## Background
Small factories and warehouses keep goods on standing racks and pay people to move them. Our dealers ask for a laser-guided vehicle that drives under a rack, lifts it and carries it to the next station. We build handling machines in small batches and expect to sell 120 vehicles a year. The dealers install and service them.

## Goals
- Carry 600 kg at 1.5 m/s. The load's centre of gravity lies within 50 mm of the platform's middle and up to 400 mm above it.
- Raise the rack's feet at least 20 mm off the floor, within 8 s.
- Turn on the spot, empty, inside a 1.4 m circle.
- Cross a 5 mm floor step when loaded.
- Move about 100 racks in an eight-hour shift, with up to an hour on charge.
- Let a dealer change the battery on site with hand tools, with the body left on.
- Cost no more than €9,000 to build.

## Constraints
- The racks exist. They leave 1,000 mm between their legs, and their underside is 350 mm above the floor. Two 40 mm locating holes lie 636 mm apart, across the direction of travel.
- The vehicle weighs no more than 250 kg, because of upper floors.
- Our charging dock gives 48 V nominal at 30 A. It presses two contacts, one 42 mm above the other and centred 190 mm above the floor, on the vehicle's right side.
- Older sites have magnetic tape and floor tags, which it must also read.
- It works indoors on dry floors, at 5 to 40 °C, IP20.
- ISO 3691-4 applies: it must detect people in both directions of travel, stop on contact, and have emergency stops.
- No mould or forming tool may cost more than €5,000. Two fitters assemble the vehicles.

---

**Between the legs and under the shelf**

The rack sets the height. I leave 25 mm under an 8 mm base plate. The body's top comes at 286 mm, the lowered platform at 327 and its two locating pins at 339, so the pins pass 11 mm under the rack. A 50 mm stroke brings the platform to 377 mm, which lifts the rack 27 mm. Over its bumpers the vehicle is 864 mm wide and leaves 68 mm to each leg.

To turn on the spot I put two driven wheels at mid-length and steer by their difference in speed. A steered drive wheel would need a slewing bearing and another motor, and would take the room of the battery and electronics. The corners' centres lie 464 mm from the middle and the bumper's corner radius is 122 mm, so the vehicle sweeps a circle of 1.17 m.

**Keeping the driven wheels loaded**

Two drive wheels and four casters on a rigid frame would leave the drives hanging over a dip. Springs don't suit this payload range either. Loaded, the drives need about 2.6 kN on them, but the empty vehicle weighs only 213 kg, or 2.1 kN, so such springs would lift it off its casters.

So each side gets a rocker with one drive wheel and one front caster, and a cross arm carries both rear casters. The frame then rests on three points, and the drives take about a third of any load. The rockers swing ±3° and the cross arm ±2°, onto polyurethane buffers.

The rockers' pivots lie 150 mm ahead of the middle. With the load 50 mm forward and raised, the weight holds the rear down with (600 × 0.10 + 150 × 0.15) × 9.81 = 809 N m. Each m/s² tips it with about 439 N m, so the rear casters lift at 1.84 m/s². The drives' peak torque, helped by rolling resistance, can brake harder than that, so the motors hold every stop to 1.3. If the power fails, the wheels' brakes close at speed and give at least (2 × 3.2 × 15 / 0.09 + 120) / 813 = 1.46 m/s². What their scatter and the reducers' friction add, also in a bend, is to be worked out before release. Sideways the triangle is narrower: at full speed a bend needs a radius of about 2 m if the vehicle must also brake in it. The navigation therefore keeps to 2.5 m at that speed. Above 0.3 m/s the safety controller compares the driven wheels, which run 616 mm apart, and stops the vehicle when their speeds differ by more than 0.45 m/s. At full speed that is a radius of 0.616 × 1.5 / 0.45 = 2.05 m. How far a faulty bend tightens before the stop takes hold is to be tested.

Each wheel has a 750 W servo of 2.39 N m and a 15:1 planetary reducer: 2.39 × 15 × 0.9 = 32 N m, and 64 N m at peak. On 180 mm wheels the rated torque gives 711 N for the pair, against some 120 N of rolling resistance at 813 kg. The wheel doesn't hang on the reducer. It runs on two 50 × 80 × 16 bearings on a hollow steel spindle, and a flange through the spindle turns it by six pins in soft bushes, so the two sets of bearings don't fight. The tyre is rubber, moulded on an aluminium hub.

**Four corners that rise together**

A scissor lift has its worst leverage when folded flat, which is where this one starts. Four motors would need four drives and a way to keep them in step. I use four 25 × 5 ball screws, 600 × 644 mm apart, joined by one toothed belt to one 400 W servo. That saves three servos and their drives.

With the platform, the load is 6.3 kN. The screws together need 6,300 × 0.005 / (2π × 0.9) = 5.6 N m. Through 25:1 and some loss that is about 0.25 N m at a motor rated 1.27. At 3,000 rpm the platform rises 10 mm/s, so the stroke takes 5 s. The drive's current limit, not the motor, sets the lifting force.

Ball screws run backward under load. Self-locking screws would hold by themselves, but they slide and wear through some 100 lifts a shift. A motor brake holds them through the belt, but isn't enough alone.

The platform is 25 mm aluminium. If half the load sits at the middle of one side strip, which spans 644 mm between rams, the bending moment is 2,943 × 0.644 / 4 = 474 N m. Across the pin hole, and without the hatch's ledge, that gives 36 MPa. An equally stiff steel platform would weigh twice as much, about 32 kg more, out of a 250 kg limit. The strip's ends would slope 0.3°, so each ball nut floats on a rubber cushion under its ram and is spared the bending. The rams are anodised aluminium tubes in acetal bushes.

**Frame and body at 120 a year**

The frame is a laser-cut S355 base plate with 40 × 40 × 3 tubes welded on. The rear jacks stand 300 mm either side of the rear pivot, with up to 2.4 kN on one of them. If one cross tube carried that moment alone, it would see 720 N m / 4,860 mm³ = 148 MPa. The jacks' seats and the top rails are faced, bored and dowelled after welding, because the screws must stand parallel to the rams' bushes. The rocker arms are laser-cut plate, and the spindles, hubs and rams are turned. None of these needs a tool of its own.

An injection mould for the body would break the €5,000 limit, so the shell is vacuum-formed ABS with 1° of draft. The recesses at its ends would lock it on the form, so each is a separate formed fascia, bonded in on a 1 mm bed. ABS grows more than steel: 20 K over the 512 mm to the farthest screw gives about 0.7 mm. The M5 screws therefore pass 6.6 mm holes.

**Seeing, stopping and feeding**

A scanner sits in each end recess. The recess runs out through both corners at the scanner's height, so it sees half a circle. From 1.5 m/s, a stop at 1.3 m/s² takes 0.87 m; with 0.15 s of reaction that makes 1.1 m. I add 0.1 m for the scanner's measuring error and 0.1 m for longer stops, so the field reaches 1.3 m ahead. Below 0.3 m/s, where reaction and stop take 0.08 m, a narrow field of 0.2 m lets the vehicle pass a rack's legs.

Pressure-sensitive bumpers on steel beams wrap both ends and run on along the sides. Round the ends alone they would leave 690 mm of each side open, where the scanners don't see and a turn swings the side outward. Only the end caps, 44 mm at mid-length, don't sense; there the side moves along itself. Each end has a stop button.

The tape sensor and tag reader sit in windows of the base plate, flush with its underside. The charging strips sit on a block fixed to the frame, so the dock's push doesn't reach the shell. The docking sensor stands on a 20 mm seat, because on the base plate it would look into the bumper.

Motors, reducers, ball screws, casters, battery, scanners and drives are bought. Most power cables run on the right side and most signals on the left. The wheel motors' leads drop through grommets into slack loops, because the rockers move. Nothing electrical rides on the platform.

**Putting it together and getting back in**

The fitters build the rockers, cross arm and jacks on the bench and bolt them to the welded frame. The belt and lift motor follow, then battery, trays, decks and bumpers. The wired shell goes on with ten screws and three plugs, and the platform comes last. A hatch with four screws opens 464 × 378 mm over the 400 × 138 mm battery, which lifts out once its leads and clamp are off. To take the shell off, the platform, both scanners and the charging block must come off first.

**Against the brief**

The model that follows doesn't have four changes yet: screw brakes, side sensors for turns with a rack, deeper bumpers or a lower speed where only they guard, and wider screw holes in the shell. All hold up its release.

- 600 kg at 1.5 m/s: met by calculation. Stopping needs a friction of up to about 0.5, to be tested.
- Lift: met, 27 mm in about 5 s.
- Turning circle: met, 1.17 m.
- Step of 5 mm: missed from standstill. A front caster carrying 1.5 kN needs 0.86 kN, and each drive gives 0.71 kN at peak. At 0.3 m/s the vehicle brings 37 J to a 15 J climb, so it should roll over; to be tested. With the load 50 mm back, the rear casters carry as much. Starting against the step takes caster wheels of over 100 mm, too tall for the 100 mm under their mountings: may the vehicle back off and take a run instead?
- Shift: to be tested. I estimate 1.6 kWh, if it drives half the shift and is loaded half of that, against 1.44 kWh in the battery. A quarter of an hour on the dock covers the difference.
- Battery change: met, through the hatch, with only 2 mm to spare behind the battery, which can move 9 mm forward once it is above its cradle.
- Racks: met, with 68 mm at each side, 11 mm above the pins, and pins 636 mm apart.
- Mass: met by estimate, about 213 kg.
- Dock: met, 42 mm apart and centred at 190 mm.
- Tape and tags: sensors fitted, reading to be tested.
- Indoor use, IP20 and temperature: the shell's holes leave 0.8 mm for 0.7 mm of growth at 40 °C, so how much wider they must be for their own scatter is to be worked out; the rest is to be tested.
- ISO 3691-4: missed at the sides and in the lift's brake, the rest to be assessed. The scanners don't see the long sides, and a carried rack's legs reach beyond the bumpers there. So each side also needs a sensor that stops a turn when someone is there; its kind and place are to be worked out. The bumpers do trip a stop, but they are 10 mm thick and it takes 80 mm even from 0.3 m/s: they must become deeper, or the vehicle slower wherever only they guard.
- Tool limit and two fitters: served by the formed shell, the cut and turned parts and the bench-built units; tools not costed.
- €9,000: not costed; parts, tools and fitters' hours must be priced before release. The single lift motor, passive casters and formed shell serve it.

The weakest point is the lift's brake. If the belt breaks, nothing else holds the load, and the platform sinks. Each screw needs a spring-applied brake of its own that closes if the belt breaks, stronger than 2,400 × 0.005 / (2π) = 1.9 N m; room and cost are to be worked out.

design.py (build123d, millimetres) builds the pieces and their assembly, and ends with product, the parts list, where each made piece names the folder of its shop programs. Its other words: bodies: what moves as one, the first standing still; joins: how the copies of a body hold; joints: a tree, each at 0 in the pose drawn; stops: copies that meet at the end of a range; couples: gears, screws, belts and cables; rolls: how it runs on the floor; cables: drawn only; order: each copy with the way it comes from, and how far; show: about six seconds of the product at work; along: threaded on before the wire is fixed; carries: the load of its use; yearly: how many are made in a year; spec: the ratings, loads, sizes and flows of such a product; drives: what moves each axis; tools: tool points with their payload. Part 1 of 4:

FILE: design.py
"""Laser-guided under-rack AGV with a jacking plate. z is up, x lies across it, and the control end faces -y."""

import functools
import math

from build123d import *


# ---------------------------------------------------------------- shell
WIDTH, LENGTH, WAIST_Z = 840, 950, 150  # the plan holds at WAIST_Z
END_R, CORNER_R = 2500, 110
SHOULDER_Z, SHOULDER, SHOULDER_R = 286, 16, 6
SHELL_WALL, FASCIA_WALL, FASCIA_SIDE, FASCIA_RIM, FASCIA_ROOT = 4.5, 3.2, 3, 3.1, 2  # formed walls
BOND = 1  # fascias and lenses are jigged from the shell's outer face, and this bed of adhesive takes up the scatter of its wall
DRAFT = 1  # the walls lean in so that the shell leaves its tool
OPENING = (704, 754, 55)
SHELL_SCREWS = [(s * 387, k * 168) for s in (1, -1) for k in range(-2, 3)]
SHELL_HOLE = 6.6  # lets the shell grow with heat under its M5 screws
HARNESS_X, HARNESS_Z, CLIP_YS, CLIP_TAPE = 406, 250, (-325, -120, 120, 325), 0.1  # the lights' leads inside the sides
CORNER_X = WIDTH / 2 - CORNER_R
END_ANGLE = math.degrees(math.asin(CORNER_X / (END_R - CORNER_R)))
CORNER_Y = LENGTH / 2 - END_R + (END_R - CORNER_R) * math.cos(math.radians(END_ANGLE))
RECESS_Y, RECESS_HALF, RECESS_R, RECESS_DEPTH, RECESS_FLARE, RECESS_ROOT = 438, 278, 14, 42, 2, 3
RECESS_MOUTH = 1.4  # each recess is an undercut, so it is a fascia bonded behind this mouth
LEDGE_Z, BROW_Z, ROOF_Z, RUN_OUT = 66, 138, 234, 400
FASCIA_HALF, FASCIA_LAP, FASCIA_EAR = 380, 16, 22  # bonding flange
LAMP_Z, LAMP_ANGLE, LAMP = 207, 50, (152, 44, 6)
LENS_PLAY, LENS_FLANGE, LENS_WALL = 0.5, 6, 2.5
LED_BOARD, LED_SCREWS, LED_PLUGS, LED_OUT = (100, 36, 1.6), [(-43, 0), (43, 0)], [(-14, -11), (14, -11)], 78
BUMPER_Z, BUMPER_H, BUMPER_OUT, BUMPER_END, BUMPER_CAP = 40, 18, 10, 2, 20  # the bumpers meet at mid-length, where a turn moves the sides only along themselves
RAIL_T, RAIL_H = 3, 14  # bumper rail
RAIL_SCREW_ANGLES, RAIL_SCREW_YS, BUMPER_PORT = (-6, 0, 6), (34, 182, 330), 6
BEAM_T, BEAM_H = 10, 20  # each bumper sits on a steel beam of the frame
SKIRT_Z = BUMPER_Z + BUMPER_H / 2 + 1  # the skirt ends above the bumpers, so the shell lifts off alone

# ---------------------------------------------------------------- fittings at the two ends and the side
PANEL, PANEL_Z = (472, 80, 2), 180
PANEL_SCREWS = [(k * 114, s * 33) for k in range(-2, 3) for s in (1, -1)]
CONTROL_PITCH, CONTROL_HOLE, SMALL_HOLE = 56.5, 22.3, 12.3  # IEC 60947-5-1 holes
CONTROLS = [(-203 + k * CONTROL_PITCH, -2) for k in range(6)]
SMALL_BUTTONS, BLANK_PLUG = [(130, 16), (130, -16)], (192, 0)
PANEL_WINDOW, PANEL_NOTCH, INSERT_HOLE = (442, 38, 5), (24, 56, 5), 4
SCANNER, SCANNER_Y, SCANNER_Z, SCANNER_WINDOW = (48, 32, 40, 66), 456, 70, (62, 68, 5)
SCANNER_SCREWS, SCANNER_PORT_Z, SCANNER_PORT = [(-12, 27), (12, 27)], 20, 10
SHIELD, SCANNER_RIB_PITCH = (60, 64, 1.5), 4  # the black plate that closes the window behind each scanner
REAR_STOP, SPEAKER_AT, AERIAL_AT, SOCKET_AT = (-178, 186), (0, 184), (180, 194), (243, 188)  # as seen from behind
SOCKET_FLANGE, SOCKET_SCREWS = (31, 3), [(a * 12, b * 12) for a in (1, -1) for b in (1, -1)]
STOP_BACKING = (110, 80, 2)  # bonded behind the rear stop button, it spreads a palm's blow over the fascia
SPEAKER, SPEAKER_SCREWS, SPEAKER_PORT, AERIAL_HOLE = (66, 22), [(-24, 0), (24, 0)], 12, 16.3
CHARGE_Y, CHARGE_Z, CHARGE_BLOCK, CHARGE_WINDOW = 249, 190, (120, 92, 20), (126, 98, 5)
STRIP, STRIP_PITCH, STRIP_SUNK, STRIP_SCREWS, CHARGE_SCREWS = (106, 20, 6), 42, 3, (-41, 0, 41), [(-48, 0), (48, 0)]
DOCK_AT, DOCK_Z, DOCK_WINDOW, DOCK, DOCK_SCREWS = (-404, 258), 78, (58, 36, 5), (16, 52, 42), [(0, -20), (0, 20)]
DOCK_SEAT = (14, 52, 20)  # lifts the docking sensor's view over the bumper

# ---------------------------------------------------------------- jacking plate
PLATE, PLATE_R, PLATE_Z, PLATE_EDGE = (772, 782, 25), 50, 327, 1
HATCH, HATCH_R, HATCH_GAP, HATCH_LEDGE = (496, 410, 6), 9, 0.8, 16
HATCH_SCREWS = [(a * (HATCH[0] / 2 - 11), b * (HATCH[1] / 2 - 11)) for a in (1, -1) for b in (1, -1)]
HATCH_WAY = (HATCH[0] - 2 * HATCH_LEDGE, HATCH[1] - 2 * HATCH_LEDGE, 14)
PINS, PIN_D, PIN_H, PIN_THREAD, PIN_SHANK, PIN_HEX = [(-318, 0), (318, 0)], 17, 12, 10, 16, 6
JACK_X, JACK_Y, STROKE = 300, 322, 50
OVERRUN = 2  # from the top of the stroke to the hard stop
JACKS = [(JACK_X, -JACK_Y), (JACK_X, JACK_Y), (-JACK_X, JACK_Y), (-JACK_X, -JACK_Y)]
RAM_CIRCLE, RAM_SINK = 58, (14, 9)
RAM_SPIGOT, RAM_RECESS = (40, 3), (40.4, 3.5)  # they locate the plate on its rams

# ---------------------------------------------------------------- frame
BASE_Z, BASE_T, BASE_INSET = 25, 8, 8
FLOOR_Z = BASE_Z + BASE_T
BEAM_FACE, BEAM_Z = BASE_INSET - BEAM_T, BUMPER_Z + (RAIL_H - BEAM_H) / 2
SKIM = 1  # the jacks' seats and the top rails are faced, bored and dowelled in one set-up after welding
DOWEL_TIGHT, DOWEL_SLIP = 0.03, 0.02
TUBE, TUBE_WALL, TUBE_R = 40, 3, 4
TUBE_TOP = FLOOR_Z + TUBE
SIDE_X, END_Y, SIDE_MITRE = 375, 410, 45
CROSS_YS, CROSS_LENGTH = (-END_Y, -207, 170, END_Y), 2 * SIDE_X - TUBE
SIDE_LENGTH = 2 * (END_Y + TUBE / 2 * (1 - math.tan(math.radians(SIDE_MITRE))))
BEARER_Y, BEARER_LENGTH = 72, 440
POST, POST_WALL, POST_YS = 30, 2, (-330, -168, 168, 330)
POST_X = SIDE_X + (TUBE - POST) / 2
DECK_T, DECK_Z = 10, SHOULDER_Z - SHELL_WALL
TOP_RAIL = (POST, 690, 15 - SKIM)
POST_LENGTH = DECK_Z - DECK_T - TOP_RAIL[2] - TUBE_TOP
DECK_SCREW_X, DECK_SCREW_YS = 376, (-305, -240, -90, 90, 240, 305)
DECK_DOWEL, DECK_DOWELS = (6, 16), [(POST_X, -272), (POST_X, 272)]
CHARGE_BAR = (POST_YS[3] - POST_YS[2] - POST, 25, 6)
BUFFER_D, ROLL_BUFFER_D, BUFFER_H = 30, 40, 20
DECK_BUFFERS, SWITCH_SCREWS = [(335, -260), (335, 260)], [(JACK_X - 9, -232), (JACK_X + 9, -232)]

# ---------------------------------------------------------------- running gear
WHEEL_D, WHEEL_W, HUB_D, TRACK, WHEEL_RATIO = 180, 50, 150, 616, 15
AXLE_Z = WHEEL_D / 2
ARM_X, ARM_T, SWING, CROSS_SWING = 260, 15, 3, 2
PIVOT_Y, PIVOT_Z, PIVOT_D, PIVOT_FLANGE, PIVOT_CIRCLE = -150, 70, 30, (64, 7), 47
BLOCK, BUSH_D, BUSH_L, BUSH_FLANGE, END_FLOAT = (64, 70, 62), 36, 25, (44, 3), 0.1
BLOCK_SCREWS = [(a * 20, b * 25) for a in (1, -1) for b in (1, -1)]
BLOCK_DOWEL, BLOCK_DOWELS = (8, 20), [(0, -25), (0, 25)]  # they keep the wheels parallel
BLOCK_BACK = END_FLOAT + BUSH_FLANGE[1] + BLOCK[0] / 2  # from an arm's inner face to the middle of its block
PIVOT_STACK, THRUST_T, LOCK_NUT_H = ARM_T + 2 * BLOCK_BACK, 3, 9.6
PIVOT_L, PIVOT_THREAD = PIVOT_STACK - 1.5, (20, 1, 16)  # the journal ends short of the washer, so the nut sets the end float
CASTER_X, CASTER_Y, CASTER_H, CASTER_D, TRAIL, CASTER_WAY = 170, 315, 100, 75, 25, 150
FRONT_CASTER_Y = 308  # the front wheels rise further than the rear ones, so they swivel further from the belt's teeth
CASTER_SCREWS = [(a * 30, b * 30) for a in (1, -1) for b in (1, -1)]
SHELF_T, SHELF, GUSSET_Y, GUSSET = 12, 80, -250, (95, 30)
ROCKER_NOSE, ROCKER_STOPS, CROSS_STOP_X = -262, (-247, 116), 68
REDUCER_SPIGOT, REDUCER_CIRCLE, REDUCER_L = 80, 100, 105
SPINDLE_FLANGE, SPINDLE_BORE, SPINDLE_L, SEAL, WHEEL_BEARING = (122, 7), 36, 53, (60, 75, 8), (50, 80, 16)
CIRCLIP_GROOVE, HUB_GROOVE = (47, 2.15), (83.5, 2.65)  # DIN 471 50 x 2, and DIN 472 80 x 2.5
SPINDLE_SEAT = SPINDLE_FLANGE[1] + 1 + SEAL[2]
SPINDLE_CLIP = SPINDLE_SEAT + 2 * WHEEL_BEARING[2]
# The drive flange is clamped on the reducer's shaft, and turns the wheel by six pins in soft bushes, so the two sets of bearings don't fight.
# Each bush grips its pin and has play in the flange, which takes up the scatter of the two hole circles.
AXLE_D, AXLE_L, OUTPUT_SHOULDER, AXLE_WASHER = 20, 40, 8, (6.4, 25, 2)
DRIVE_FLANGE, DRIVE_CIRCLE, DRIVE_PIN, DRIVE_BUSH, DRIVE_GAP = (124, 7), 100, (8, 24), (14, 18), 1
DRIVE_HOLE = DRIVE_BUSH[0] + 0.25
DRIVE_BOSS, DRIVE_WELL = (34, (TRACK + WHEEL_W) / 2 + DRIVE_GAP - ARM_X - OUTPUT_SHOULDER), 27
WHEEL_WAY = (ARM_X - BUSH_FLANGE[1], 348, 96)
GUARD_X, GUARD_W, GUARD_T, GUARD_HALF, GUARD_H, GUARD_FOOT = 312, 56, 1.5, 101, 162, 20
GUARD_SIDE = [(GUARD_HALF + GUARD_FOOT, GUARD_T / 2), (GUARD_HALF, GUARD_T / 2), (GUARD_HALF, GUARD_H - 56), (GUARD_HALF - 56, GUARD_H)]
GUARD_LINE = [(-x, z) for x, z in GUARD_SIDE] + GUARD_SIDE[::-1]
GUARD_SCREWS = [(a * (GUARD_HALF + 12), b * 16) for a in (1, -1) for b in (1, -1)]

# ---------------------------------------------------------------- lift
LEAD, SCREW_D, JOURNAL_D, SCREW_Z, SCREW_TOP = 5, 25, 20, 29, 288
NUT_D, NUT_L, NUT_FLANGE, NUT_CIRCLE, NUT_ANGLES = 40, 51, (62, 10), 51, (45, 90, 135, 225, 270, 315)  # DIN 69051 nut 2505
RAM_D, RAM_L, RAM_COLLAR, RAM_BORE, RAM_PLAY = 80, 112, (90, 5), 30, 0.2
RAM_Z = PLATE_Z - PLATE[2] - RAM_L
# Each nut floats under its ram, on a rubber cushion and shoulder screws: it takes thrust and torque, but not the plate's bending.
CUSHION, NUT_FLOAT, SHOULDER_D = (70, 6), 1, 6
NUT_Z = RAM_Z - CUSHION[1]
RAM_GROOVE, GUIDE_PIN = (5, 2.5, 82), (4, 8)  # a pin in the bush clocks each ram until the plate is on
GUIDE_D, GUIDE_FLANGE, GUIDE_CIRCLE = 92, (112, 6), 102
GUIDE_NOSE = RAM_COLLAR[0]  # no wider than the collar that it stops, so it clears the upper switch
GUIDE_Z = RAM_Z + RAM_COLLAR[1] + STROKE + OVERRUN
GUIDE_L = DECK_Z - GUIDE_Z
SEAT_Z, JACK_SEAT, JACK_BORE, BEARING_TOP, CAP_NIP = FLOOR_Z - SKIM, 106, 50, 36, 0.3  # the bearings stand proud of the boss, so the cap clamps them
SUPPORT, SUPPORT_R, SUPPORT_BOSS, SUPPORT_SPIGOT, SUPPORT_BORE = (104, 13), 10, (72, BEARING_TOP - CAP_NIP), (JACK_BORE - 0.1, 3), 40
SUPPORT_SCREWS = [(a * 42, b * 42) for a in (1, -1) for b in (1, -1)]
JACK_BEARING, CAP_T, CAP_CIRCLE = (20, 47, 14), 3, 60
BELT_PITCH, BELT_WEB, BELT_W, BELT_LENGTH, BIG_TEETH, SMALL_TEETH, LIFT_RATIO = 5, 1.14, 15, 2980, 60, 24, 10  # HTD 5M
GROOVE_D, GROOVE_DEPTH, GROOVE_FLARE, TIP_R = 3.2, 2.16, 6, 0.45  # ISO 13050 H5M
TOOTH_W, RIM, PULLEY_HUB = 17, (3.5, 2), (30, 11)
PULLEY_Z = SEAT_Z + BEARING_TOP + PULLEY_HUB[1]
PULLEY_H = TOOTH_W + 2 * RIM[1]
BIG_R, SMALL_R = (n * BELT_PITCH / math.tau for n in (BIG_TEETH, SMALL_TEETH))
IDLERS = [(s * 2 * SMALL_R, SMALL_R - JACK_Y - BIG_R) for s in (1, -1)]
LIFT_MOTOR_Y = IDLERS[0][1] + (BELT_LENGTH - 4 * JACK_X - 4 * JACK_Y - math.tau * (BIG_R + SMALL_R) + 4 * SMALL_R) / 2
IDLER_BEARING, IDLER_LIP, IDLER_RISE = (8, 22, 7), 19, 2
IDLER_POST = (24, PULLEY_Z + IDLER_RISE - FLOOR_Z, 12)
SADDLE_T, SADDLE_W, SADDLE_TOP, SADDLE_HALF, SADDLE_FOOT = 4, 80, 75, 48, 90
SADDLE_SCREWS, SADDLE_SLOT, SLOT_WASHER = [(a * 75, b * 26) for a in (1, -1) for b in (1, -1)], (21, 9), (8.4, 21, 4)
TENSION_BAR = (2 * SADDLE_HALF - SADDLE_T, 20, 10)  # a screw through the cross tube draws the saddle along its slots, and holds it against the belt
SADDLE_LINE = [(-SADDLE_FOOT, SADDLE_T / 2), (-SADDLE_HALF, SADDLE_T / 2), (-SADDLE_HALF, SADDLE_TOP - SADDLE_T / 2),
               (SADDLE_HALF, SADDLE_TOP - SADDLE_T / 2), (SADDLE_HALF, SADDLE_T / 2), (SADDLE_FOOT, SADDLE_T / 2)]
LIFT_SPIGOT, LIFT_CIRCLE, LIFT_SHAFT, LIFT_REDUCER_L = 50, 70, 14, 68
SWITCH_T, SWITCH_W, SWITCH_Y, SWITCH_SLOT = 2, 32, -254, (12.3, 8.3)
SWITCH_L, SWITCH_GAP = 45, 1  # the gap to the ram's collar is half of what the switches sense
SWITCH_TIP = JACK_Y + SWITCH_Y - RAM_COLLAR[0] / 2 - SWITCH_GAP
SWITCH_LINE = [(32, -SWITCH_T / 2), (0, -SWITCH_T / 2), (0, -96)]
SWITCH_EARLY = 1  # the collar's edge trips a switch this far before its axis; each is set in its slot to trip between the stroke's end and the stop
SWITCH_ZS = [z - DECK_Z + DECK_T for z in (RAM_Z - SWITCH_EARLY, GUIDE_Z - OVERRUN / 2 + SWITCH_EARLY)]
KEYWAYS = {20: (6, 12.8), 14: (5, 9.3)}  # DIN 6885: width, and the hub's groove from the axis
SERVOS = {80: (70, 90, 19, 6, 145), 60: (50, 70, 14, 4, 118)}  # flange: spigot, bolt circle, shaft, screw, length

# ---------------------------------------------------------------- electrics
BATTERY, BATTERY_Y, CRADLE_T, CRADLE_LIP = (400, 138, 190), 118, 2, 30
CRADLE_HALF = BATTERY[1] / 2 + CRADLE_T + 1
CRADLE_LINE = [(-CRADLE_HALF - CRADLE_T / 2, CRADLE_LIP), (-CRADLE_HALF - CRADLE_T / 2, CRADLE_T / 2), (CRADLE_HALF + CRADLE_T / 2, CRADLE_T / 2), (CRADLE_HALF + CRADLE_T / 2, CRADLE_LIP)]
BATTERY_Z = TUBE_TOP + CRADLE_T
CLAMP, TIE_RODS = (432, 30, 6), [(-204, 0), (204, 0)]
TRAY_T, TRAY_SPACER = 6, 120
TRAY_Z = FLOOR_Z + TRAY_SPACER + TRAY_T
POWER_TRAY, POWER_NOTCH, POWER_LEGS = (480, -246, 40), (192, 24), [(s * x, y) for s in (1, -1) for x, y in ((101, -60), (112, -237))]
CONTROL_TRAY, CONTROL_NOTCH, CONTROL_LEGS = (460, 200, 360), (28, 30), [(s * 72, y) for s in (1, -1) for y in (210, 350)]
GROMMETS, GROMMET_HOLE = [(-70, -76), (70, -76)], 38
DRIVES, DRIVE_SCREWS = [(-140, -6), (0, -6), (140, -6)], [(a * 54, b * 30) for a in (1, -1) for b in (1, -1)]
CONTACTORS, CONTACTOR_SCREWS = [(-168, -142), (-212, -142)], [(0, -35), (0, 35)]
RESISTORS, RESISTOR, RESISTOR_SCREWS = [(-170, -70), (170, -70)], (92, 40, 20), [(-52, 0), (52, 0)]
PRECHARGE_AT, PRECHARGE, PRECHARGE_SCREWS = (-220, -6), (22, 50, 16), [(0, -31), (0, 31)]
DIODE_AT, DIODE, DIODE_SCREWS = (-184, -227), (80, 34, 28), [(-46, 0), (46, 0)]
DIN_AT, DIN_LENGTH, DIN_SCREWS = (45, -150), 380, [(-184, 0), (184, 0)]
COMPUTER_AT, COMPUTER_SCREWS = (-142, 265), [(a * 77, b * 35) for a in (1, -1) for b in (1, -1)]
RADIO_AT, RADIO_SCREWS = (10, 265), [(0, -54), (0, 54)]
IO_AT, IO_BOARD, IO_SPACER = (152, 265), (130, 96, 1.6), 10
IO_SCREWS = [(a * (IO_BOARD[0] / 2 - 5), b * (IO_BOARD[1] / 2 - 5)) for a in (1, -1) for b in (1, -1)]
IO_PLUGS = {"shell": (-36, -38), "relay": (-6, -38), "switches": (14, -38), "supply": (40, -38),
            "computer": (-44, 38), "radio": (-24, 38), "floor": (-4, 38), "charger": (16, 38), "battery": (36, 38)}
GUIDE_BAR_AT, GUIDE_BAR, GUIDE_BAR_SCREWS = (0, -163), (180, 17, 50), [(-102, 0), (102, 0)]
READER_AT, READER, READER_SCREWS = (0, -100), (56, 56, 34), [(-40, 0), (40, 0)]
MOUNT_T, MOUNT_W, MOUNT_SPACERS = 3, 48, (340, 358)
SCANNER_BACK = SCANNER_Y - SCANNER[0] / 2
MOUNT_Y = SCANNER_BACK - SHIELD[2]
MOUNT_LINE = [(MOUNT_Y - 333, MOUNT_T / 2), (MOUNT_T / 2, MOUNT_T / 2), (MOUNT_T / 2, 31)]

# ---------------------------------------------------------------- threads and helpers
PITCH = {3: 0.5, 4: 0.7, 5: 0.8, 6: 1, 8: 1.25, 10: 1.5}
CLEAR = {3: 3.4, 4: 4.5, 5: 5.5, 6: 6.6, 8: 9, 10: 11}
CORE = {3: 2.5, 4: 3.3, 5: 4.2, 6: 5, 8: 6.8, 10: 8.5}
KEY = {3: 2.5, 4: 3, 5: 4, 6: 5, 8: 6, 10: 8}
SINK = 2.24  # ISO 10642 head, times the thread
EDGE_BREAK = 0.5  # on the cut edges of plates that hands meet and that are too large to tumble
ON, UNDER = (Align.CENTER, Align.CENTER, Align.MIN), (Align.CENTER, Align.CENTER, Align.MAX)
CUT = Mode.SUBTRACT
UP, DOWN, FRONT, BACK = (0, 0, 1), (0, 0, -1), (0, -1, 0), (0, 1, 0)
UNDERSIDE = Plane.XY.rotated((180, 0, 0))


def polar(circle, angles):
    return [(circle / 2 * math.cos(math.radians(a)), circle / 2 * math.sin(math.radians(a))) for a in angles]


def ring(circle, count=4, start=45):
    return polar(circle, [start + k * 360 / count for k in range(count)])


def about(centres, spots):
    return [(cx + x, cy + y) for cx, cy in centres for x, y in spots]


def level(z):
    return Plane.XY.offset(z)


def holes(spots, d, depth, face):
    """Plain holes, from a face into the part being built."""
    with Locations(face), Locations(*spots):
        Cylinder(d / 2, depth, align=UNDER, mode=CUT)


def blind_taps(spots, thread, depth, face):
    holes(spots, thread, depth, face)
    holes(spots, CORE[thread], depth + 3 * PITCH[thread], face)


def pilot(reamer):
    return round(reamer) - 0.2


def dowel_holes(spots, d, depth, face):
    """Blind and reamed; the drill goes a little deeper."""
    holes(spots, d, depth, face)
    holes(spots, pilot(d), depth + 1, face)


def lead_ins(part, centres, diameters):
    """Chamfers both mouths of the bored seats in a plate."""
    chamfer([e for e in part.edges().filter_by(GeomType.CIRCLE) for c, d in zip(centres, diameters)
             if abs(e.radius - d / 2) < 0.01 and math.dist(tuple(e.arc_center)[:2], c) < 0.01], 0.5)


def break_edges(part, *heights):
    """Chamfers all edges of the flat faces at these heights."""
    chamfer([e for f in part.faces().filter_by(Plane.XY) for z in heights if abs(f.center().Z - z) < 0.01 for e in f.edges()], EDGE_BREAK)


def countersinks(spots, thread, depth, face):
    holes(spots, CLEAR[thread], depth, face)
    with Locations(face), Locations(*spots):
        Cone(thread / 2, SINK * thread / 2, (SINK - 1) * thread / 2, align=UNDER, mode=CUT)


def disc(d, z0, z1, spots=((0, 0),), mode=Mode.ADD):
    with Locations(*[(x, y, z0) for x, y in spots]):
        Cylinder(d / 2, z1 - z0, align=ON, mode=mode)


def oblong(w, h, r=0, spots=((0, 0),), face=Plane.XY):
    with BuildSketch(face) as s:
        with Locations(*spots):
            RectangleRounded(w, h, r) if r else Rectangle(w, h)
    return s.sketch


def slab(w, h, z0, z1, r=0, spots=((0, 0),), mode=Mode.ADD):
    extrude(oblong(w, h, r, spots, level(z0)), z1 - z0, mode=mode)


def figure(corners, r=0, face=Plane.XY):
    with BuildSketch(face) as s:
        Polygon(*corners, align=None)
        if r:
            fillet(s.vertices(), r)
    return s.sketch


def turn(outline, mode=Mode.ADD):
    """Revolves an outline of (diameter, z) about z."""
    revolve(figure([(d / 2, z) for d, z in outline], face=Plane.XZ), Axis.Z, mode=mode)


def hexagon(across, z0, z1, mode=Mode.ADD):
    with BuildSketch(level(z0)) as s:
        RegularPolygon(across / 2, 6, major_radius=False)
    extrude(s.sketch, z1 - z0, mode=mode)


def fold(line, t, width):
    """Sheet bent along a middle line in XZ, with an inside radius of one thickness."""
    with BuildSketch(Plane.XZ) as s:
        with BuildLine():
            FilletPolyline(*line, radius=1.5 * t)
        trace(line_width=t)
    extrude(s.sketch, width / 2, both=True)


def keyway(shaft, z0, z1):
    width, to = KEYWAYS[shaft]
    slab(to, width, z0, z1, spots=[(to / 2, 0)], mode=CUT)


def swung(points, centre, angle):
    c, s = math.cos(math.radians(angle)), math.sin(math.radians(angle))
    return [(centre[0] + (x - centre[0]) * c - (y - centre[1]) * s, centre[1] + (x - centre[0]) * s + (y - centre[1]) * c) for x, y in points]


def lean(z):
    """How far the shell's wall stands inside its plan at height z."""
    return (z - WAIST_Z) * math.tan(math.radians(DRAFT))


# ================================================================ shell
def plan(inset=0, z=0):
    with BuildSketch(level(z)) as s:
        Rectangle(WIDTH - 2 * inset, 2 * LENGTH)
        for k in (1, -1):
            with Locations((0, k * (LENGTH / 2 - END_R))):
                Circle(END_R - inset, mode=Mode.INTERSECT)
        fillet(s.vertices(), CORNER_R - inset)
    return s.sketch


@functools.cache
def hull(inset=0, foot=SKIRT_Z - 30):
    """The shell as a solid, or the room that lies a given distance inside its skin."""
    top, edge, core = SHOULDER_Z - inset, WIDTH / 2 - inset, 60
    shoulder = SHOULDER - inset * (2 - math.sqrt(2))
    with BuildSketch(Plane.XZ) as wall:
        Polygon((WIDTH / 2 - core, foot), (edge - lean(foot), foot), (edge - lean(top - shoulder), top - shoulder), (edge - lean(top) - shoulder, top), (WIDTH / 2 - core, top), align=None)
        fillet(wall.vertices().sort_by(Axis.X)[2:4], SHOULDER_R - inset / 4)
    with BuildPart() as p:
        sweep(wall.sketch, plan(core, foot).wire())
        extrude(plan(core, foot), top - foot)
    return p.part


def end_face(y):
    """Across the control end at -y, as seen from outside."""
    return Plane.XZ.offset(y)


def recess_outline(grow=0, face=Plane.XY):
    half = [(RUN_OUT, LEDGE_Z - grow), (RUN_OUT, BROW_Z + grow), (RECESS_HALF + grow, BROW_Z + grow), (RECESS_HALF + grow, ROOF_Z + grow)]
    with BuildSketch() as s:
        Polygon(*half, *[(-x, z) for x, z in half[::-1]], align=None)
        fillet([v for v in s.vertices() if abs(v.X) < RUN_OUT - 1 and v.Y < PANEL_Z], RECESS_R - grow)
        fillet(s.vertices().group_by(Axis.Y)[-1], RECESS_R + grow)
    return face * s.sketch


@functools.cache
def recess(grow=0):
    with BuildPart() as p:
        loft([recess_outline(grow, end_face(RECESS_Y - grow)), recess_outline(grow + RECESS_FLARE, end_face(RECESS_Y + RECESS_DEPTH))], ruled=True)
        fillet([e for e in p.edges().group_by(Axis.Y)[-1] if abs(e.center().X) < RUN_OUT - 1], RECESS_ROOT + grow)
    return p.part


def lamp_face(out=0, side=1):
    """Square to the middle of a front corner's light, a given distance from the corner's centre."""
    way = Vector(side * math.sin(math.radians(LAMP_ANGLE)), -math.cos(math.radians(LAMP_ANGLE)), 0)
    return Plane(Vector(side * CORNER_X, -CORNER_Y, LAMP_Z) + way * out, x_dir=Vector(UP).cross(way), z_dir=way)


def charge_face(x, y, z):
    return Plane((-x, y, z), x_dir=FRONT, z_dir=(-1, 0, 0))


def beam_side(s, y, out=0):
    return Plane((s * (WIDTH / 2 - BEAM_FACE + out), -y, BUMPER_Z), x_dir=UP, z_dir=(s, 0, 0))


def rail_screws(out=0):
    """The faces at which the front bumper's screws enter, a given distance outside its beam."""
    faces = []
    for a in RAIL_SCREW_ANGLES:
        way = Vector(math.sin(math.radians(a)), -math.cos(math.radians(a)), 0)
        faces.append(Plane(Vector(0, END_R - LENGTH / 2, BUMPER_Z) + way * (END_R - BEAM_FACE + out), x_dir=UP, z_dir=way))
    return faces + [beam_side(s, y, out) for s in (1, -1) for y in RAIL_SCREW_YS]


ENDS = (Rot(0, 0, 0), Rot(0, 0, 180))
CAP_Y = BUMPER_END + BUMPER_CAP / 2  # the edges' leads pass the beams behind their caps


def make_shell():
    with BuildPart() as p:
        add(hull())
        add(hull(SHELL_WALL), mode=CUT)
        split(bisect_by=level(SKIRT_Z))
        slab(*OPENING[:2], DECK_Z - 1, SHOULDER_Z + 1, OPENING[2], mode=CUT)
        holes(SHELL_SCREWS, SHELL_HOLE, SHELL_WALL + 1, level(SHOULDER_Z))
        for end in ENDS:
            extrude(end * recess_outline(RECESS_MOUTH, end_face(RECESS_Y)), RECESS_DEPTH, mode=CUT)
            for side in (1, -1):
                extrude(end * oblong(*LAMP, face=lamp_face(55, side)), 60, mode=CUT)
        extrude(oblong(*CHARGE_WINDOW, face=charge_face(WIDTH / 2 - 10, CHARGE_Y, CHARGE_Z)), 20, mode=CUT)
        extrude(oblong(*DOCK_WINDOW, face=charge_face(WIDTH / 2 - 10, DOCK_AT[1], DOCK_Z)), 20, mode=CUT)
    return p.part


FASCIA_ZS = (LEDGE_Z - FASCIA_LAP, ROOF_Z + FASCIA_LAP)
FASCIA_NOTCH = (RECESS_HALF + FASCIA_EAR, BROW_Z + FASCIA_EAR)  # clears the corner lights
SCANNER_WINDOW_AT = (0, SCANNER_Z - 1 + SCANNER_WINDOW[1] / 2)


def fascia_outline():
    (low, high), (x, z) = FASCIA_ZS, FASCIA_NOTCH
    half = [(FASCIA_HALF, low), (FASCIA_HALF, z), (x, z), (x, high)]
    with BuildSketch(end_face(RECESS_Y - 40)) as trim:
        Polygon(*half, *[(-x, z) for x, z in half[::-1]], align=None)
        fillet([v for v in trim.vertices() if abs(abs(v.X) - x) + abs(v.Y - z) < 1], 11)
    return trim.sketch


@functools.cache
def fascia_pan():
    with BuildPart() as behind:
        add(hull(SHELL_WALL + BOND + FASCIA_RIM))
        add(Pos(0, FASCIA_WALL - FASCIA_SIDE) * recess(FASCIA_SIDE), mode=CUT)
        fillet([e for e in behind.edges(Select.NEW) if e.bounding_box().max.Y < FASCIA_WALL - RECESS_Y + 0.1 and e.bounding_box().size.Y > 0.01], FASCIA_ROOT)
    with BuildPart() as p:
        extrude(fascia_outline(), 90)
        add(hull(SHELL_WALL + BOND), mode=Mode.INTERSECT)
        add(recess(), mode=CUT)
        add(behind.part, mode=CUT)
        extrude(oblong(*SCANNER_WINDOW, [SCANNER_WINDOW_AT], end_face(RECESS_Y - 8)), 12, mode=CUT)
    return p.part


def make_fascia_bed():
    with BuildPart() as p:
        extrude(fascia_outline(), 90)
        add(hull(SHELL_WALL), mode=Mode.INTERSECT)
        add(hull(SHELL_WALL + BOND), mode=CUT)
        extrude(recess_outline(RECESS_MOUTH, end_face(RECESS_Y - FASCIA_WALL)), RECESS_DEPTH, mode=CUT)
    return p.part


def make_front_fascia():
    with BuildPart() as p:
        add(fascia_pan())
        extrude(oblong(*PANEL_WINDOW, [(0, PANEL_Z)], end_face(RECESS_Y)), -FASCIA_WALL, mode=CUT)
        extrude(oblong(*PANEL_NOTCH, [(SMALL_BUTTONS[0][0], PANEL_Z)], end_face(RECESS_Y)), -FASCIA_WALL, mode=CUT)
        holes(about([(0, PANEL_Z)], PANEL_SCREWS), INSERT_HOLE, FASCIA_WALL, end_face(RECESS_Y))
    return p.part


REAR_HOLES = {CONTROL_HOLE: [REAR_STOP, SOCKET_AT], AERIAL_HOLE: [AERIAL_AT], SPEAKER_PORT: [SPEAKER_AT],
              CLEAR[4]: about([SPEAKER_AT], SPEAKER_SCREWS), CLEAR[3]: about([SOCKET_AT], SOCKET_SCREWS)}


def make_rear_fascia():
    with BuildPart() as p:
        add(fascia_pan())
        for d, spots in REAR_HOLES.items():
            holes(spots, d, FASCIA_WALL, end_face(RECESS_Y))
    return p.part


def make_control_panel():
    with BuildPart() as p:
        slab(*PANEL[:2], 0, PANEL[2], 5)
        break_edges(p, 0, PANEL[2])
        for spots, d in ((CONTROLS, CONTROL_HOLE), (SMALL_BUTTONS + [BLANK_PLUG], SMALL_HOLE), (PANEL_SCREWS, CLEAR[3])):
            holes(spots, d, PANEL[2], level(PANEL[2]))
    return p.part


def make_stop_backing():
    with BuildPart() as p:
        slab(*STOP_BACKING[:2], 0, STOP_BACKING[2], 5)
        holes([(0, 0)], CONTROL_HOLE, STOP_BACKING[2], level(STOP_BACKING[2]))
    return p.part


def lens_flange():
    w, h, r = LAMP
    return oblong(w + 2 * LENS_FLANGE, h + 2 * LENS_FLANGE, r + LENS_FLANGE, face=lamp_face(55))


@functools.cache
def make_right_bed():
    with BuildPart() as p:
        extrude(lens_flange(), 60)
        extrude(oblong(*LAMP, face=lamp_face(55)), 60, mode=CUT)
        add(hull(SHELL_WALL), mode=Mode.INTERSECT)
        add(hull(SHELL_WALL + BOND), mode=CUT)
    return p.part


def make_left_bed():
    with BuildPart() as p:
        add(make_right_bed())
        mirror(about=Plane.YZ, mode=Mode.REPLACE)
    return p.part


@functools.cache
def make_right_lens():
    """Flush in its window; the flange is bonded inside the shell, and two bosses carry the LED board."""
    w, h, r = LAMP
    seat = LED_OUT + LED_BOARD[2]
    with BuildPart() as flange:
        extrude(lens_flange(), 60)
        add(hull(SHELL_WALL + BOND), mode=Mode.INTERSECT)
    with BuildPart() as p:
        extrude(oblong(w - 2 * LENS_PLAY, h - 2 * LENS_PLAY, r - LENS_PLAY, face=lamp_face(55)), 60)
        add(hull(), mode=Mode.INTERSECT)
        add(flange.part)
        add(hull(SHELL_WALL + BOND + LENS_WALL), mode=CUT)
        with Locations(lamp_face(seat)), Locations(*LED_SCREWS):
            Cylinder(4, 16, align=ON)
            Cylinder(1.2, 9, align=ON, mode=CUT)
    return p.part


def make_left_lens():
    with BuildPart() as p:
        add(make_right_lens())
        mirror(about=Plane.YZ, mode=Mode.REPLACE)
    return p.part


def make_led_board():
    with BuildPart() as p:
        slab(*LED_BOARD[:2], 0, LED_BOARD[2])
        holes(LED_SCREWS, 3.2, LED_BOARD[2], level(LED_BOARD[2]))
    return p.part


def wrap(out0, out1, height, end, z=BUMPER_Z):
    """A band round the control end, between two distances from the beam's face."""
    with BuildSketch(level(z - height / 2)) as s:
        add(plan(BEAM_FACE - out1))
        add(plan(BEAM_FACE - out0), mode=CUT)
        split(bisect_by=Plane.XZ.offset(end))
    return s.sketch


def make_bumper_beam():
    with BuildPart() as p:
        extrude(wrap(-BEAM_T, 0, BEAM_H, BUMPER_END, BEAM_Z), BEAM_H, dir=UP)
        for face in rail_screws(1):
            holes([(0, 0)], 4, BEAM_T + 2, face)
        for s in (1, -1):
            holes([(0, 0)], BUMPER_PORT, BEAM_T, beam_side(s, CAP_Y))
    return p.part


def make_bumper_rail():
    with BuildPart() as p:
        extrude(wrap(0, RAIL_T, RAIL_H, BUMPER_END + BUMPER_CAP), RAIL_H, dir=UP)
        for face in rail_screws(RAIL_T):
            countersinks([(0, 0)], 4, RAIL_T + 1, face)
    return p.part


def make_bumper():
    end = BUMPER_END + BUMPER_CAP
    with BuildPart() as p:
        extrude(wrap(0.2, BUMPER_OUT, BUMPER_H, end), BUMPER_H, dir=UP)
        nose = plan(BEAM_FACE - BUMPER_OUT, BUMPER_Z).wire()
        fillet([e for e in p.edges() if e.bounding_box().size.Z < 1 and nose.distance_to(e @ 0.5) < BUMPER_H / 2 + 0.01], 6.5)
        extrude(wrap(0, RAIL_T, RAIL_H, end), RAIL_H, dir=UP, mode=CUT)
        extrude(wrap(RAIL_T + 1.5, BUMPER_OUT - 2.5, 7, end), 7, dir=UP, mode=CUT)  # chamber of the contact strip
    return p.part


def make_bumper_cap():
    with BuildPart() as p:
        Box(BUMPER_H, BUMPER_CAP, BUMPER_OUT - 0.2, align=ON)
        fillet(p.edges().filter_by(Axis.Y).group_by(Axis.Z)[-1], 6.5)
    return p.part


# ================================================================ jacking plate
RAM_SCREWS = ring(RAM_CIRCLE, start=0)
HATCH_TAP = 10


def make_jacking_plate():
    w, h, t = PLATE
    with BuildPart() as p:
        slab(w, h, -t, 0, PLATE_R)
        chamfer(p.edges().group_by(Axis.Z)[-1], PLATE_EDGE)
        slab(*HATCH[:2], -HATCH[2], 0, HATCH_R, mode=CUT)
        holes(about(JACKS, RAM_SCREWS), *RAM_SINK, level(0))
        chamfer([e for mouth in p.faces().sort_by(Axis.Z)[-1].inner_wires() for e in mouth.edges()], EDGE_BREAK)
        slab(*HATCH_WAY[:2], -t, 0, HATCH_WAY[2], mode=CUT)
        chamfer(p.faces().filter_by(Plane.XY).sort_by(Axis.Z)[-2].inner_wires()[0].edges(), EDGE_BREAK)
        holes(JACKS, *RAM_RECESS, UNDERSIDE.offset(t))
        break_edges(p, -t)
        blind_taps(HATCH_SCREWS, 5, HATCH_TAP, level(-HATCH[2]))
        holes(about(JACKS, RAM_SCREWS), CLEAR[8], t, level(0))
        holes(PINS, PIN_THREAD, t, level(0))
    return p.part


def make_hatch():
    with BuildPart() as p:
        slab(HATCH[0] - 2 * HATCH_GAP, HATCH[1] - 2 * HATCH_GAP, 0, HATCH[2], HATCH_R - HATCH_GAP)
        break_edges(p, 0, HATCH[2])
        countersinks(HATCH_SCREWS, 5, HATCH[2], level(HATCH[2]))
    return p.part


PIN_OUTLINE = [(0, PIN_H), (PIN_D - 3, PIN_H), (PIN_D, PIN_H - 2.5), (PIN_D, 0), (7.7, 0), (7.7, -3), (PIN_THREAD, -3), (PIN_THREAD, 1.2 - PIN_SHANK), (PIN_THREAD - 2.4, -PIN_SHANK), (0, -PIN_SHANK)]


def make_locating_pin():
    with BuildPart() as p:
        turn(PIN_OUTLINE)
        hexagon(PIN_HEX, PIN_H - 5, PIN_H, CUT)
        disc(PIN_HEX, PIN_H - 7, PIN_H, mode=CUT)
    return p.part


# ================================================================ frame
CASTERS = [(s * CASTER_X, y) for y in (-FRONT_CASTER_Y, CASTER_Y) for s in (1, -1)]
REAR_BLOCK_Y = CASTER_Y - ARM_T / 2 - BLOCK_BACK
ROCKER_BUFFERS = [(s * (ARM_X + ARM_T / 2), y) for s in (1, -1) for y in ROCKER_STOPS]
CROSS_BUFFERS = [(s * CROSS_STOP_X, CASTER_Y) for s in (1, -1)]
BLOCKS = [Pos(s * (ARM_X - BLOCK_BACK), PIVOT_Y) for s in (1, -1)] + [Pos(0, REAR_BLOCK_Y) * Rot(0, 0, 90)]
GUARDS = [Pos(s * GUARD_X, 0) * Rot(0, 0, 90) for s in (1, -1)]


def under(places, spots):
    """Where the holes of placed pieces fall on the base plate."""
    return [tuple(round(v, 3) for v in (place * Pos(*spot)).position)[:2] for place in places for spot in spots]


BASE_DOWELS = under(BLOCKS, BLOCK_DOWELS)
BASE_TAPS = {
    8: IDLERS + about(JACKS, SUPPORT_SCREWS) + under(BLOCKS, BLOCK_SCREWS) + about([(0, LIFT_MOTOR_Y)], SADDLE_SCREWS),
    6: ROCKER_BUFFERS + CROSS_BUFFERS + about([(0, BATTERY_Y)], TIE_RODS) + POWER_LEGS + CONTROL_LEGS,
    5: [(0, e * y) for e in (1, -1) for y in MOUNT_SPACERS],
    4: about([GUIDE_BAR_AT], GUIDE_BAR_SCREWS) + about([READER_AT], READER_SCREWS) + under(GUARDS, GUARD_SCREWS),
}


def make_base_plate():
    x0, x1, y = WHEEL_WAY
    with BuildPart() as p:
        extrude(plan(BASE_INSET), BASE_T)
        slab(x1 - x0, 2 * y, 0, BASE_T, 10, [(s * (x0 + x1) / 2, 0) for s in (1, -1)], CUT)
        slab(GUIDE_BAR[0] + 4, GUIDE_BAR[1] + 1, 0, BASE_T, 2, [GUIDE_BAR_AT], CUT)
        slab(READER[0] + 2, READER[1] + 2, 0, BASE_T, 4, [READER_AT], CUT)
        holes(CASTERS, CASTER_WAY, BASE_T, level(BASE_T))
        break_edges(p, BASE_T)
        slab(JACK_SEAT, JACK_SEAT, BASE_T - SKIM, BASE_T, SUPPORT_R, JACKS, CUT)
        holes(JACKS, JACK_BORE, BASE_T, level(BASE_T))
        chamfer(p.edges().filter_by(GeomType.CIRCLE).filter_by(lambda e: math.isclose(e.radius, JACK_BORE / 2)).group_by(Axis.Z)[-1], EDGE_BREAK)
        holes(BASE_DOWELS, BLOCK_DOWEL[0] - DOWEL_TIGHT, BASE_T, level(BASE_T))
        for thread, spots in BASE_TAPS.items():
            holes(spots, thread, BASE_T, level(BASE_T))
        break_edges(p, 0)
    return p.part


def box_tube(size, wall, r, length):
    slab(size, size, -length / 2, length / 2, r)
    slab(size - 2 * wall, size - 2 * wall, -length / 2, length / 2, r - wall, mode=CUT)


def make_side_tube():
    with BuildPart() as p:
        box_tube(TUBE, TUBE_WALL, TUBE_R, SIDE_LENGTH + TUBE)
        for e in (1, -1):
            split(bisect_by=Plane((0, 0, e * SIDE_LENGTH / 2), z_dir=(math.tan(math.radians(SIDE_MITRE)), 0, e)), keep=Keep.BOTTOM)
    return p.part


TUBE_SIDE = Plane.XZ.offset(TUBE / 2)


def make_cross_tube():
    """The hole vents it; in the second tube it takes the belt's tension screw."""
    with BuildPart() as p:
        box_tube(TUBE, TUBE_WALL, TUBE_R, CROSS_LENGTH)
        holes([(0, 0)], CLEAR[6], TUBE, TUBE_SIDE)
    return p.part


def make_bearer():
    with BuildPart() as p:
        box_tube(TUBE, TUBE_WALL, TUBE_R, BEARER_LENGTH)
    return p.part


def make_post():
    with BuildPart() as p:
        box_tube(POST, POST_WALL, POST_WALL + 1, POST_LENGTH)
    return p.part


RAIL_TAPS, RAIL_DOWELS = [(DECK_SCREW_X - POST_X, y) for y in DECK_SCREW_YS], about([(-POST_X, 0)], DECK_DOWELS)


def make_top_rail():
    with BuildPart() as p:
        slab(*TOP_RAIL[:2], 0, TOP_RAIL[2])
        holes(RAIL_TAPS, 6, TOP_RAIL[2], level(TOP_RAIL[2]))
        holes(RAIL_DOWELS, DECK_DOWEL[0] - DOWEL_TIGHT, TOP_RAIL[2], level(TOP_RAIL[2]))
    return p.part


def make_charge_bar():
    with BuildPart() as p:
        slab(*CHARGE_BAR[:2], -CHARGE_BAR[2], 0)
        holes(CHARGE_SCREWS, 6, CHARGE_BAR[2], level(0))
    return p.part


def make_dock_seat():
    with BuildPart() as p:
        slab(*DOCK_SEAT[:2], 0, DOCK_SEAT[2])
        holes(DOCK_SCREWS, 4, DOCK_SEAT[2], level(DOCK_SEAT[2]))
    return p.part


DECK_TAPS = {6: DECK_BUFFERS, 5: SHELL_SCREWS[:5], 4: about(JACKS[:2], ring(GUIDE_CIRCLE)) + SWITCH_SCREWS}
DECK_SCREWS = [(DECK_SCREW_X, y) for y in DECK_SCREW_YS]


def make_deck():
    reach = GUIDE_FLANGE[0] / 2 + 6
    half = [(397, 348), (JACK_X + 50, JACK_Y + reach), (JACK_X - reach, JACK_Y + reach), (JACK_X - reach, 270), (280, 216), (345, 205), (360, 150)]
    with BuildPart() as p:
        extrude(figure(half + [(x, -y) for x, y in half[::-1]], 12), DECK_T, dir=UP)
        holes(JACKS[:2], GUIDE_D, DECK_T, level(DECK_T))
        holes(DECK_DOWELS, DECK_DOWEL[0] + DOWEL_SLIP, DECK_T, level(DECK_T))
        for thread, spots in DECK_TAPS.items():
            holes(spots, thread, DECK_T, level(DECK_T))
        countersinks(DECK_SCREWS, 6, DECK_T, level(DECK_T))
    return p.part


def make_battery_cradle():
    with BuildPart() as p:
        fold(CRADLE_LINE, CRADLE_T, BATTERY[0] - 4)
    return p.part


def make_battery_clamp():
    with BuildPart() as p:
        slab(*CLAMP[:2], 0, CLAMP[2], 5)
        holes(TIE_RODS, CLEAR[6], CLAMP[2], level(CLAMP[2]))
    return p.part


# ================================================================ running gear
STOP_Z = FLOOR_Z + BUFFER_H
PIVOT_SCREWS = ring(PIVOT_CIRCLE)
SHELF_TOP = CASTER_H + SHELF_T


def make_rocker_arm():
    """Drawn from the side: x runs along the vehicle. It arches over the cross tube, and its two toes land flat on their buffers."""
    axle, pivot, (front, back), tube = (0, AXLE_Z), (PIVOT_Y, PIVOT_Z), ROCKER_STOPS, CROSS_YS[1]
    front_toe = swung([(front - 14, STOP_Z), (front + 12, STOP_Z)], pivot, -SWING)
    back_toe = swung([(back - 20, STOP_Z), (back + 20, STOP_Z)], pivot, SWING)
    arch = [(tube - 25, TUBE_TOP + 10), (tube + 24, TUBE_TOP + 10), (tube + 27, 38)]
    top = SHELF_TOP + GUSSET[1] + 5
    with BuildPart() as p:
        extrude(figure([(ROCKER_NOSE, top), *front_toe, *arch, (58, 38), *back_toe, (back + 20, 92), (55, top)], 5), ARM_T, dir=UP)
        holes([axle], REDUCER_SPIGOT, ARM_T, level(ARM_T))
        holes(about([axle], ring(REDUCER_CIRCLE)), CLEAR[8], ARM_T, level(ARM_T))
        holes([pivot], PIVOT_D, ARM_T, level(ARM_T))
        holes(about([pivot], PIVOT_SCREWS), 6, ARM_T, level(ARM_T))
        lead_ins(p, [axle, pivot], [REDUCER_SPIGOT, PIVOT_D])
    return p.part


def make_rocker_shelf():
    x, y = CASTER_X - SHELF / 2, -FRONT_CASTER_Y - SHELF / 2
    with BuildPart() as p:
        extrude(figure([(x, y), (x + SHELF, y), (ARM_X, ROCKER_NOSE + 2), (ARM_X, -198), (180, -198), (x, y + SHELF)]), SHELF_T, dir=UP)
        holes(about(CASTERS[:1], CASTER_SCREWS), CLEAR[8], SHELF_T, level(SHELF_T))
    return p.part

def make_gusset():
    with BuildPart() as p:
        extrude(figure([(0, 0), (GUSSET[0], 0), (GUSSET[0], 8), (10, GUSSET[1]), (0, GUSSET[1])]), SHELF_T, dir=UP)
    return p.part


def make_cross_arm():
    pivot, tip = (0, PIVOT_Z), CASTER_X + SHELF / 2 + 6
    toe = swung([(CROSS_STOP_X - 22, STOP_Z), (CROSS_STOP_X + 22, STOP_Z)], pivot, CROSS_SWING)
    half = [(30, 37), *toe, (CASTER_X - SHELF / 2 - 8, SHELF_TOP), (tip, SHELF_TOP), (tip, 132), (60, 146)]
    with BuildPart() as p:
        extrude(figure(half + [(-x, z) for x, z in half[::-1]], 5), ARM_T, dir=UP)
        holes([pivot], PIVOT_D, ARM_T, level(ARM_T))
        holes(about([pivot], PIVOT_SCREWS), 6, ARM_T, level(ARM_T))
        lead_ins(p, [pivot], [PIVOT_D])
    return p.part


def make_caster_pad():
    with BuildPart() as p:
        slab(SHELF, SHELF, 0, SHELF_T, 8)
        holes(CASTER_SCREWS, CLEAR[8], SHELF_T, level(SHELF_T))
    return p.part


BLOCK_DOWEL_DEPTH = BLOCK_DOWEL[1] - BASE_T + 1


def make_pivot_block():
    with BuildPart() as p:
        Box(*BLOCK, align=ON)
        with Locations(Plane.YZ), Locations((0, PIVOT_Z - FLOOR_Z)):
            Cylinder(BUSH_D / 2, BLOCK[0], mode=CUT)
        chamfer(p.edges().filter_by(GeomType.CIRCLE), 0.5)
        holes(BLOCK_SCREWS, CLEAR[8], BLOCK[2], level(BLOCK[2]))
        dowel_holes(BLOCK_DOWELS, BLOCK_DOWEL[0] + DOWEL_SLIP, BLOCK_DOWEL_DEPTH, UNDERSIDE)
    return p.part


BUSH_SEAT, BUSH_BORE = BUSH_D + 0.06, PIVOT_D + 0.05  # pressing closes the bore by 0.04; the room between two bushes is packed with grease
BUSH_OUTSIDE = [(BUSH_D - 1, -BUSH_L), (BUSH_SEAT, 1 - BUSH_L), (BUSH_SEAT, 0), (BUSH_FLANGE[0], 0), BUSH_FLANGE]
BUSH_INSIDE = [(PIVOT_D + 1, -BUSH_L), (BUSH_BORE, 0.5 - BUSH_L), (BUSH_BORE, BUSH_FLANGE[1] - 0.5), (PIVOT_D + 1, BUSH_FLANGE[1])]


def make_pivot_bush():
    with BuildPart() as p:
        turn(BUSH_OUTSIDE + BUSH_INSIDE[::-1])
    return p.part


PIVOT_END, PIVOT_RELIEF = -PIVOT_L - PIVOT_THREAD[2], (18.4, 2)
PIVOT_OUTSIDE = [(PIVOT_THREAD[0] - 2, PIVOT_END), (PIVOT_THREAD[0], PIVOT_END + 1), (PIVOT_THREAD[0], -PIVOT_L), (PIVOT_D - 1, -PIVOT_L),
                 (PIVOT_D - 0.05, 1 - PIVOT_L), (PIVOT_D - 0.05, 0), (PIVOT_FLANGE[0], 0), PIVOT_FLANGE]


def make_pivot_pin():
    with BuildPart() as p:
        turn([(0, PIVOT_END), *PIVOT_OUTSIDE, (0, PIVOT_FLANGE[1])])
        d, w = PIVOT_RELIEF
        turn([(d, -PIVOT_L), (PIVOT_D, -PIVOT_L), (PIVOT_D, -PIVOT_L - w), (d, -PIVOT_L - w)], CUT)
        countersinks(PIVOT_SCREWS, 6, PIVOT_FLANGE[1], level(PIVOT_FLANGE[1]))
    return p.part


JOURNAL = WHEEL_BEARING[0] - 0.02  # g6: the inner rings stand still under the load, and slide on between shoulder and circlip
SPINDLE_OUTSIDE = [(JOURNAL - 2, SPINDLE_L), (JOURNAL, SPINDLE_L - 1), (JOURNAL, SPINDLE_SEAT), (SEAL[0] - 2, SPINDLE_SEAT), (SEAL[0], SPINDLE_SEAT - 2),
                   (SEAL[0], SPINDLE_FLANGE[1]), SPINDLE_FLANGE, (SPINDLE_FLANGE[0], 0)]
SPINDLE_SPIGOT = [(REDUCER_SPIGOT - 1.04, -5), (REDUCER_SPIGOT - 0.04, -4.5), (REDUCER_SPIGOT - 0.04, 0)]


def make_spindle():
    with BuildPart() as p:
        turn(SPINDLE_OUTSIDE + SPINDLE_SPIGOT[::-1] + [(SPINDLE_BORE, -5), (SPINDLE_BORE, SPINDLE_L)])
        d, w = CIRCLIP_GROOVE
        turn([(d, SPINDLE_CLIP), (SEAL[0], SPINDLE_CLIP), (SEAL[0], SPINDLE_CLIP + w), (d, SPINDLE_CLIP + w)], CUT)
        countersinks(ring(REDUCER_CIRCLE), 8, SPINDLE_FLANGE[1], level(SPINDLE_FLANGE[1]))
    return p.part


HUB_SEAT = WHEEL_BEARING[1] - 0.05  # R7: the outer rings turn under the load, and the aluminium still grips them when it is warm
HUB_INSIDE = [(HUB_SEAT + 1.6, WHEEL_W), (HUB_SEAT, WHEEL_W - 0.8), (HUB_SEAT, SEAL[2]), (SEAL[1], SEAL[2]), (SEAL[1], 0.8), (SEAL[1] + 1.6, 0)]
HUB_CLIP, DRIVE_PINS, DRIVE_PIN_DEPTH = SEAL[2] + 2 * WHEEL_BEARING[2], ring(DRIVE_CIRCLE, 6, 30), DRIVE_PIN[1] - DRIVE_GAP - DRIVE_FLANGE[1]


def make_wheel_hub():
    with BuildPart() as p:
        turn(HUB_INSIDE + [(HUB_D, 0), (HUB_D, WHEEL_W)])
        disc(HUB_GROOVE[0], HUB_CLIP, HUB_CLIP + HUB_GROOVE[1], mode=CUT)
        holes(DRIVE_PINS, DRIVE_PIN[0] - DOWEL_TIGHT, DRIVE_PIN_DEPTH, level(WHEEL_W))
    return p.part


def make_tyre():
    with BuildPart() as p:
        disc(WHEEL_D, 0, WHEEL_W)
        fillet(p.edges().filter_by(GeomType.CIRCLE), 5)
        disc(HUB_D, 0, WHEEL_W, mode=CUT)
    return p.part


WELL_Z = AXLE_L + 2 - DRIVE_BOSS[1]  # the shaft ends short of the washer, so its screw draws the boss against the shaft's shoulder
FLANGE_OUTSIDE = [(DRIVE_BOSS[0] - 2, -DRIVE_BOSS[1]), (DRIVE_BOSS[0], 1 - DRIVE_BOSS[1]), (DRIVE_BOSS[0], 0), (DRIVE_FLANGE[0], 0), DRIVE_FLANGE]
FLANGE_WELL = [(DRIVE_WELL + 1, DRIVE_FLANGE[1]), (DRIVE_WELL, DRIVE_FLANGE[1] - 0.5), (DRIVE_WELL, WELL_Z), (AXLE_D, WELL_Z)]
FLANGE_LEAD_IN = [(AXLE_D, 0.5 - DRIVE_BOSS[1]), (AXLE_D + 1, -DRIVE_BOSS[1])]


def make_drive_flange():
    with BuildPart() as p:
        turn(FLANGE_OUTSIDE + FLANGE_WELL + FLANGE_LEAD_IN)
        keyway(AXLE_D, -DRIVE_BOSS[1], WELL_Z)
        holes(DRIVE_PINS, DRIVE_HOLE, DRIVE_FLANGE[1], level(DRIVE_FLANGE[1]))
    return p.part


def make_wheel_guard():
    """Keeps what the tyre throws off the ball screws and the belt."""
    with BuildPart() as p:
        fold(GUARD_LINE, GUARD_T, GUARD_W)
        holes(GUARD_SCREWS, CLEAR[4], GUARD_T, level(GUARD_T))
    return p.part


# ================================================================ lift
BEARING_Z = BEARING_TOP - 2 * JACK_BEARING[2]
CAP_SCREWS, CAP_TAP = ring(CAP_CIRCLE, start=0), 10


def make_screw_support():
    with BuildPart() as p:
        slab(SUPPORT[0], SUPPORT[0], 0, SUPPORT[1], SUPPORT_R)
        disc(SUPPORT_BOSS[0], 0, SUPPORT_BOSS[1])
        disc(SUPPORT_SPIGOT[0], -SUPPORT_SPIGOT[1], 0)
        disc(SUPPORT_BORE, -SUPPORT_SPIGOT[1], BEARING_Z, mode=CUT)
        d, top = JACK_BEARING[1], SUPPORT_BOSS[1]
        turn([(0, BEARING_Z), (d, BEARING_Z), (d, top - 0.5), (d + 1, top), (0, top)], CUT)
        holes(SUPPORT_SCREWS, CLEAR[8], SUPPORT[1], level(SUPPORT[1]))
        blind_taps(CAP_SCREWS, 4, CAP_TAP, level(top))
    return p.part


def make_bearing_cap():
    with BuildPart() as p:
        disc(SUPPORT_BOSS[0], 0, CAP_T)
        holes([(0, 0)], SUPPORT_BORE + 1, CAP_T, level(CAP_T))
        holes(CAP_SCREWS, CLEAR[4], CAP_T, level(CAP_T))
    return p.part


def tip_d(teeth):
    return teeth * BELT_PITCH / math.pi - BELT_WEB


def toothed(teeth):
    """A bought HTD 5M wheel between two flanges. Its grooves flare, and its tips are round."""
    tip, r, flare = tip_d(teeth) / 2, GROOVE_D / 2, math.radians(GROOVE_FLARE)
    x, y = -r * math.sin(flare), r * math.cos(flare)
    flank = [(x, y), (x + 2, y + 2 * math.tan(flare))]
    with BuildSketch(level(RIM[1])) as s:
        Circle(tip)
        with PolarLocations(tip - GROOVE_DEPTH + r, teeth):
            Circle(r, mode=CUT)
            Polygon(*[(x, -y) for x, y in flank], *flank[::-1], align=None, mode=CUT)
        fillet([v for v in s.vertices() if math.hypot(v.X, v.Y) > tip - 0.01], TIP_R)
    extrude(s.sketch, TOOTH_W)
    for z in (0, PULLEY_H - RIM[1]):
        disc(2 * (tip + RIM[0]), z, z + RIM[1])


def lead_in_bore(d, z0, z1):
    turn([(0, z0), (d, z0), (d, z1 - 0.5), (d + 1, z1), (0, z1)], CUT)
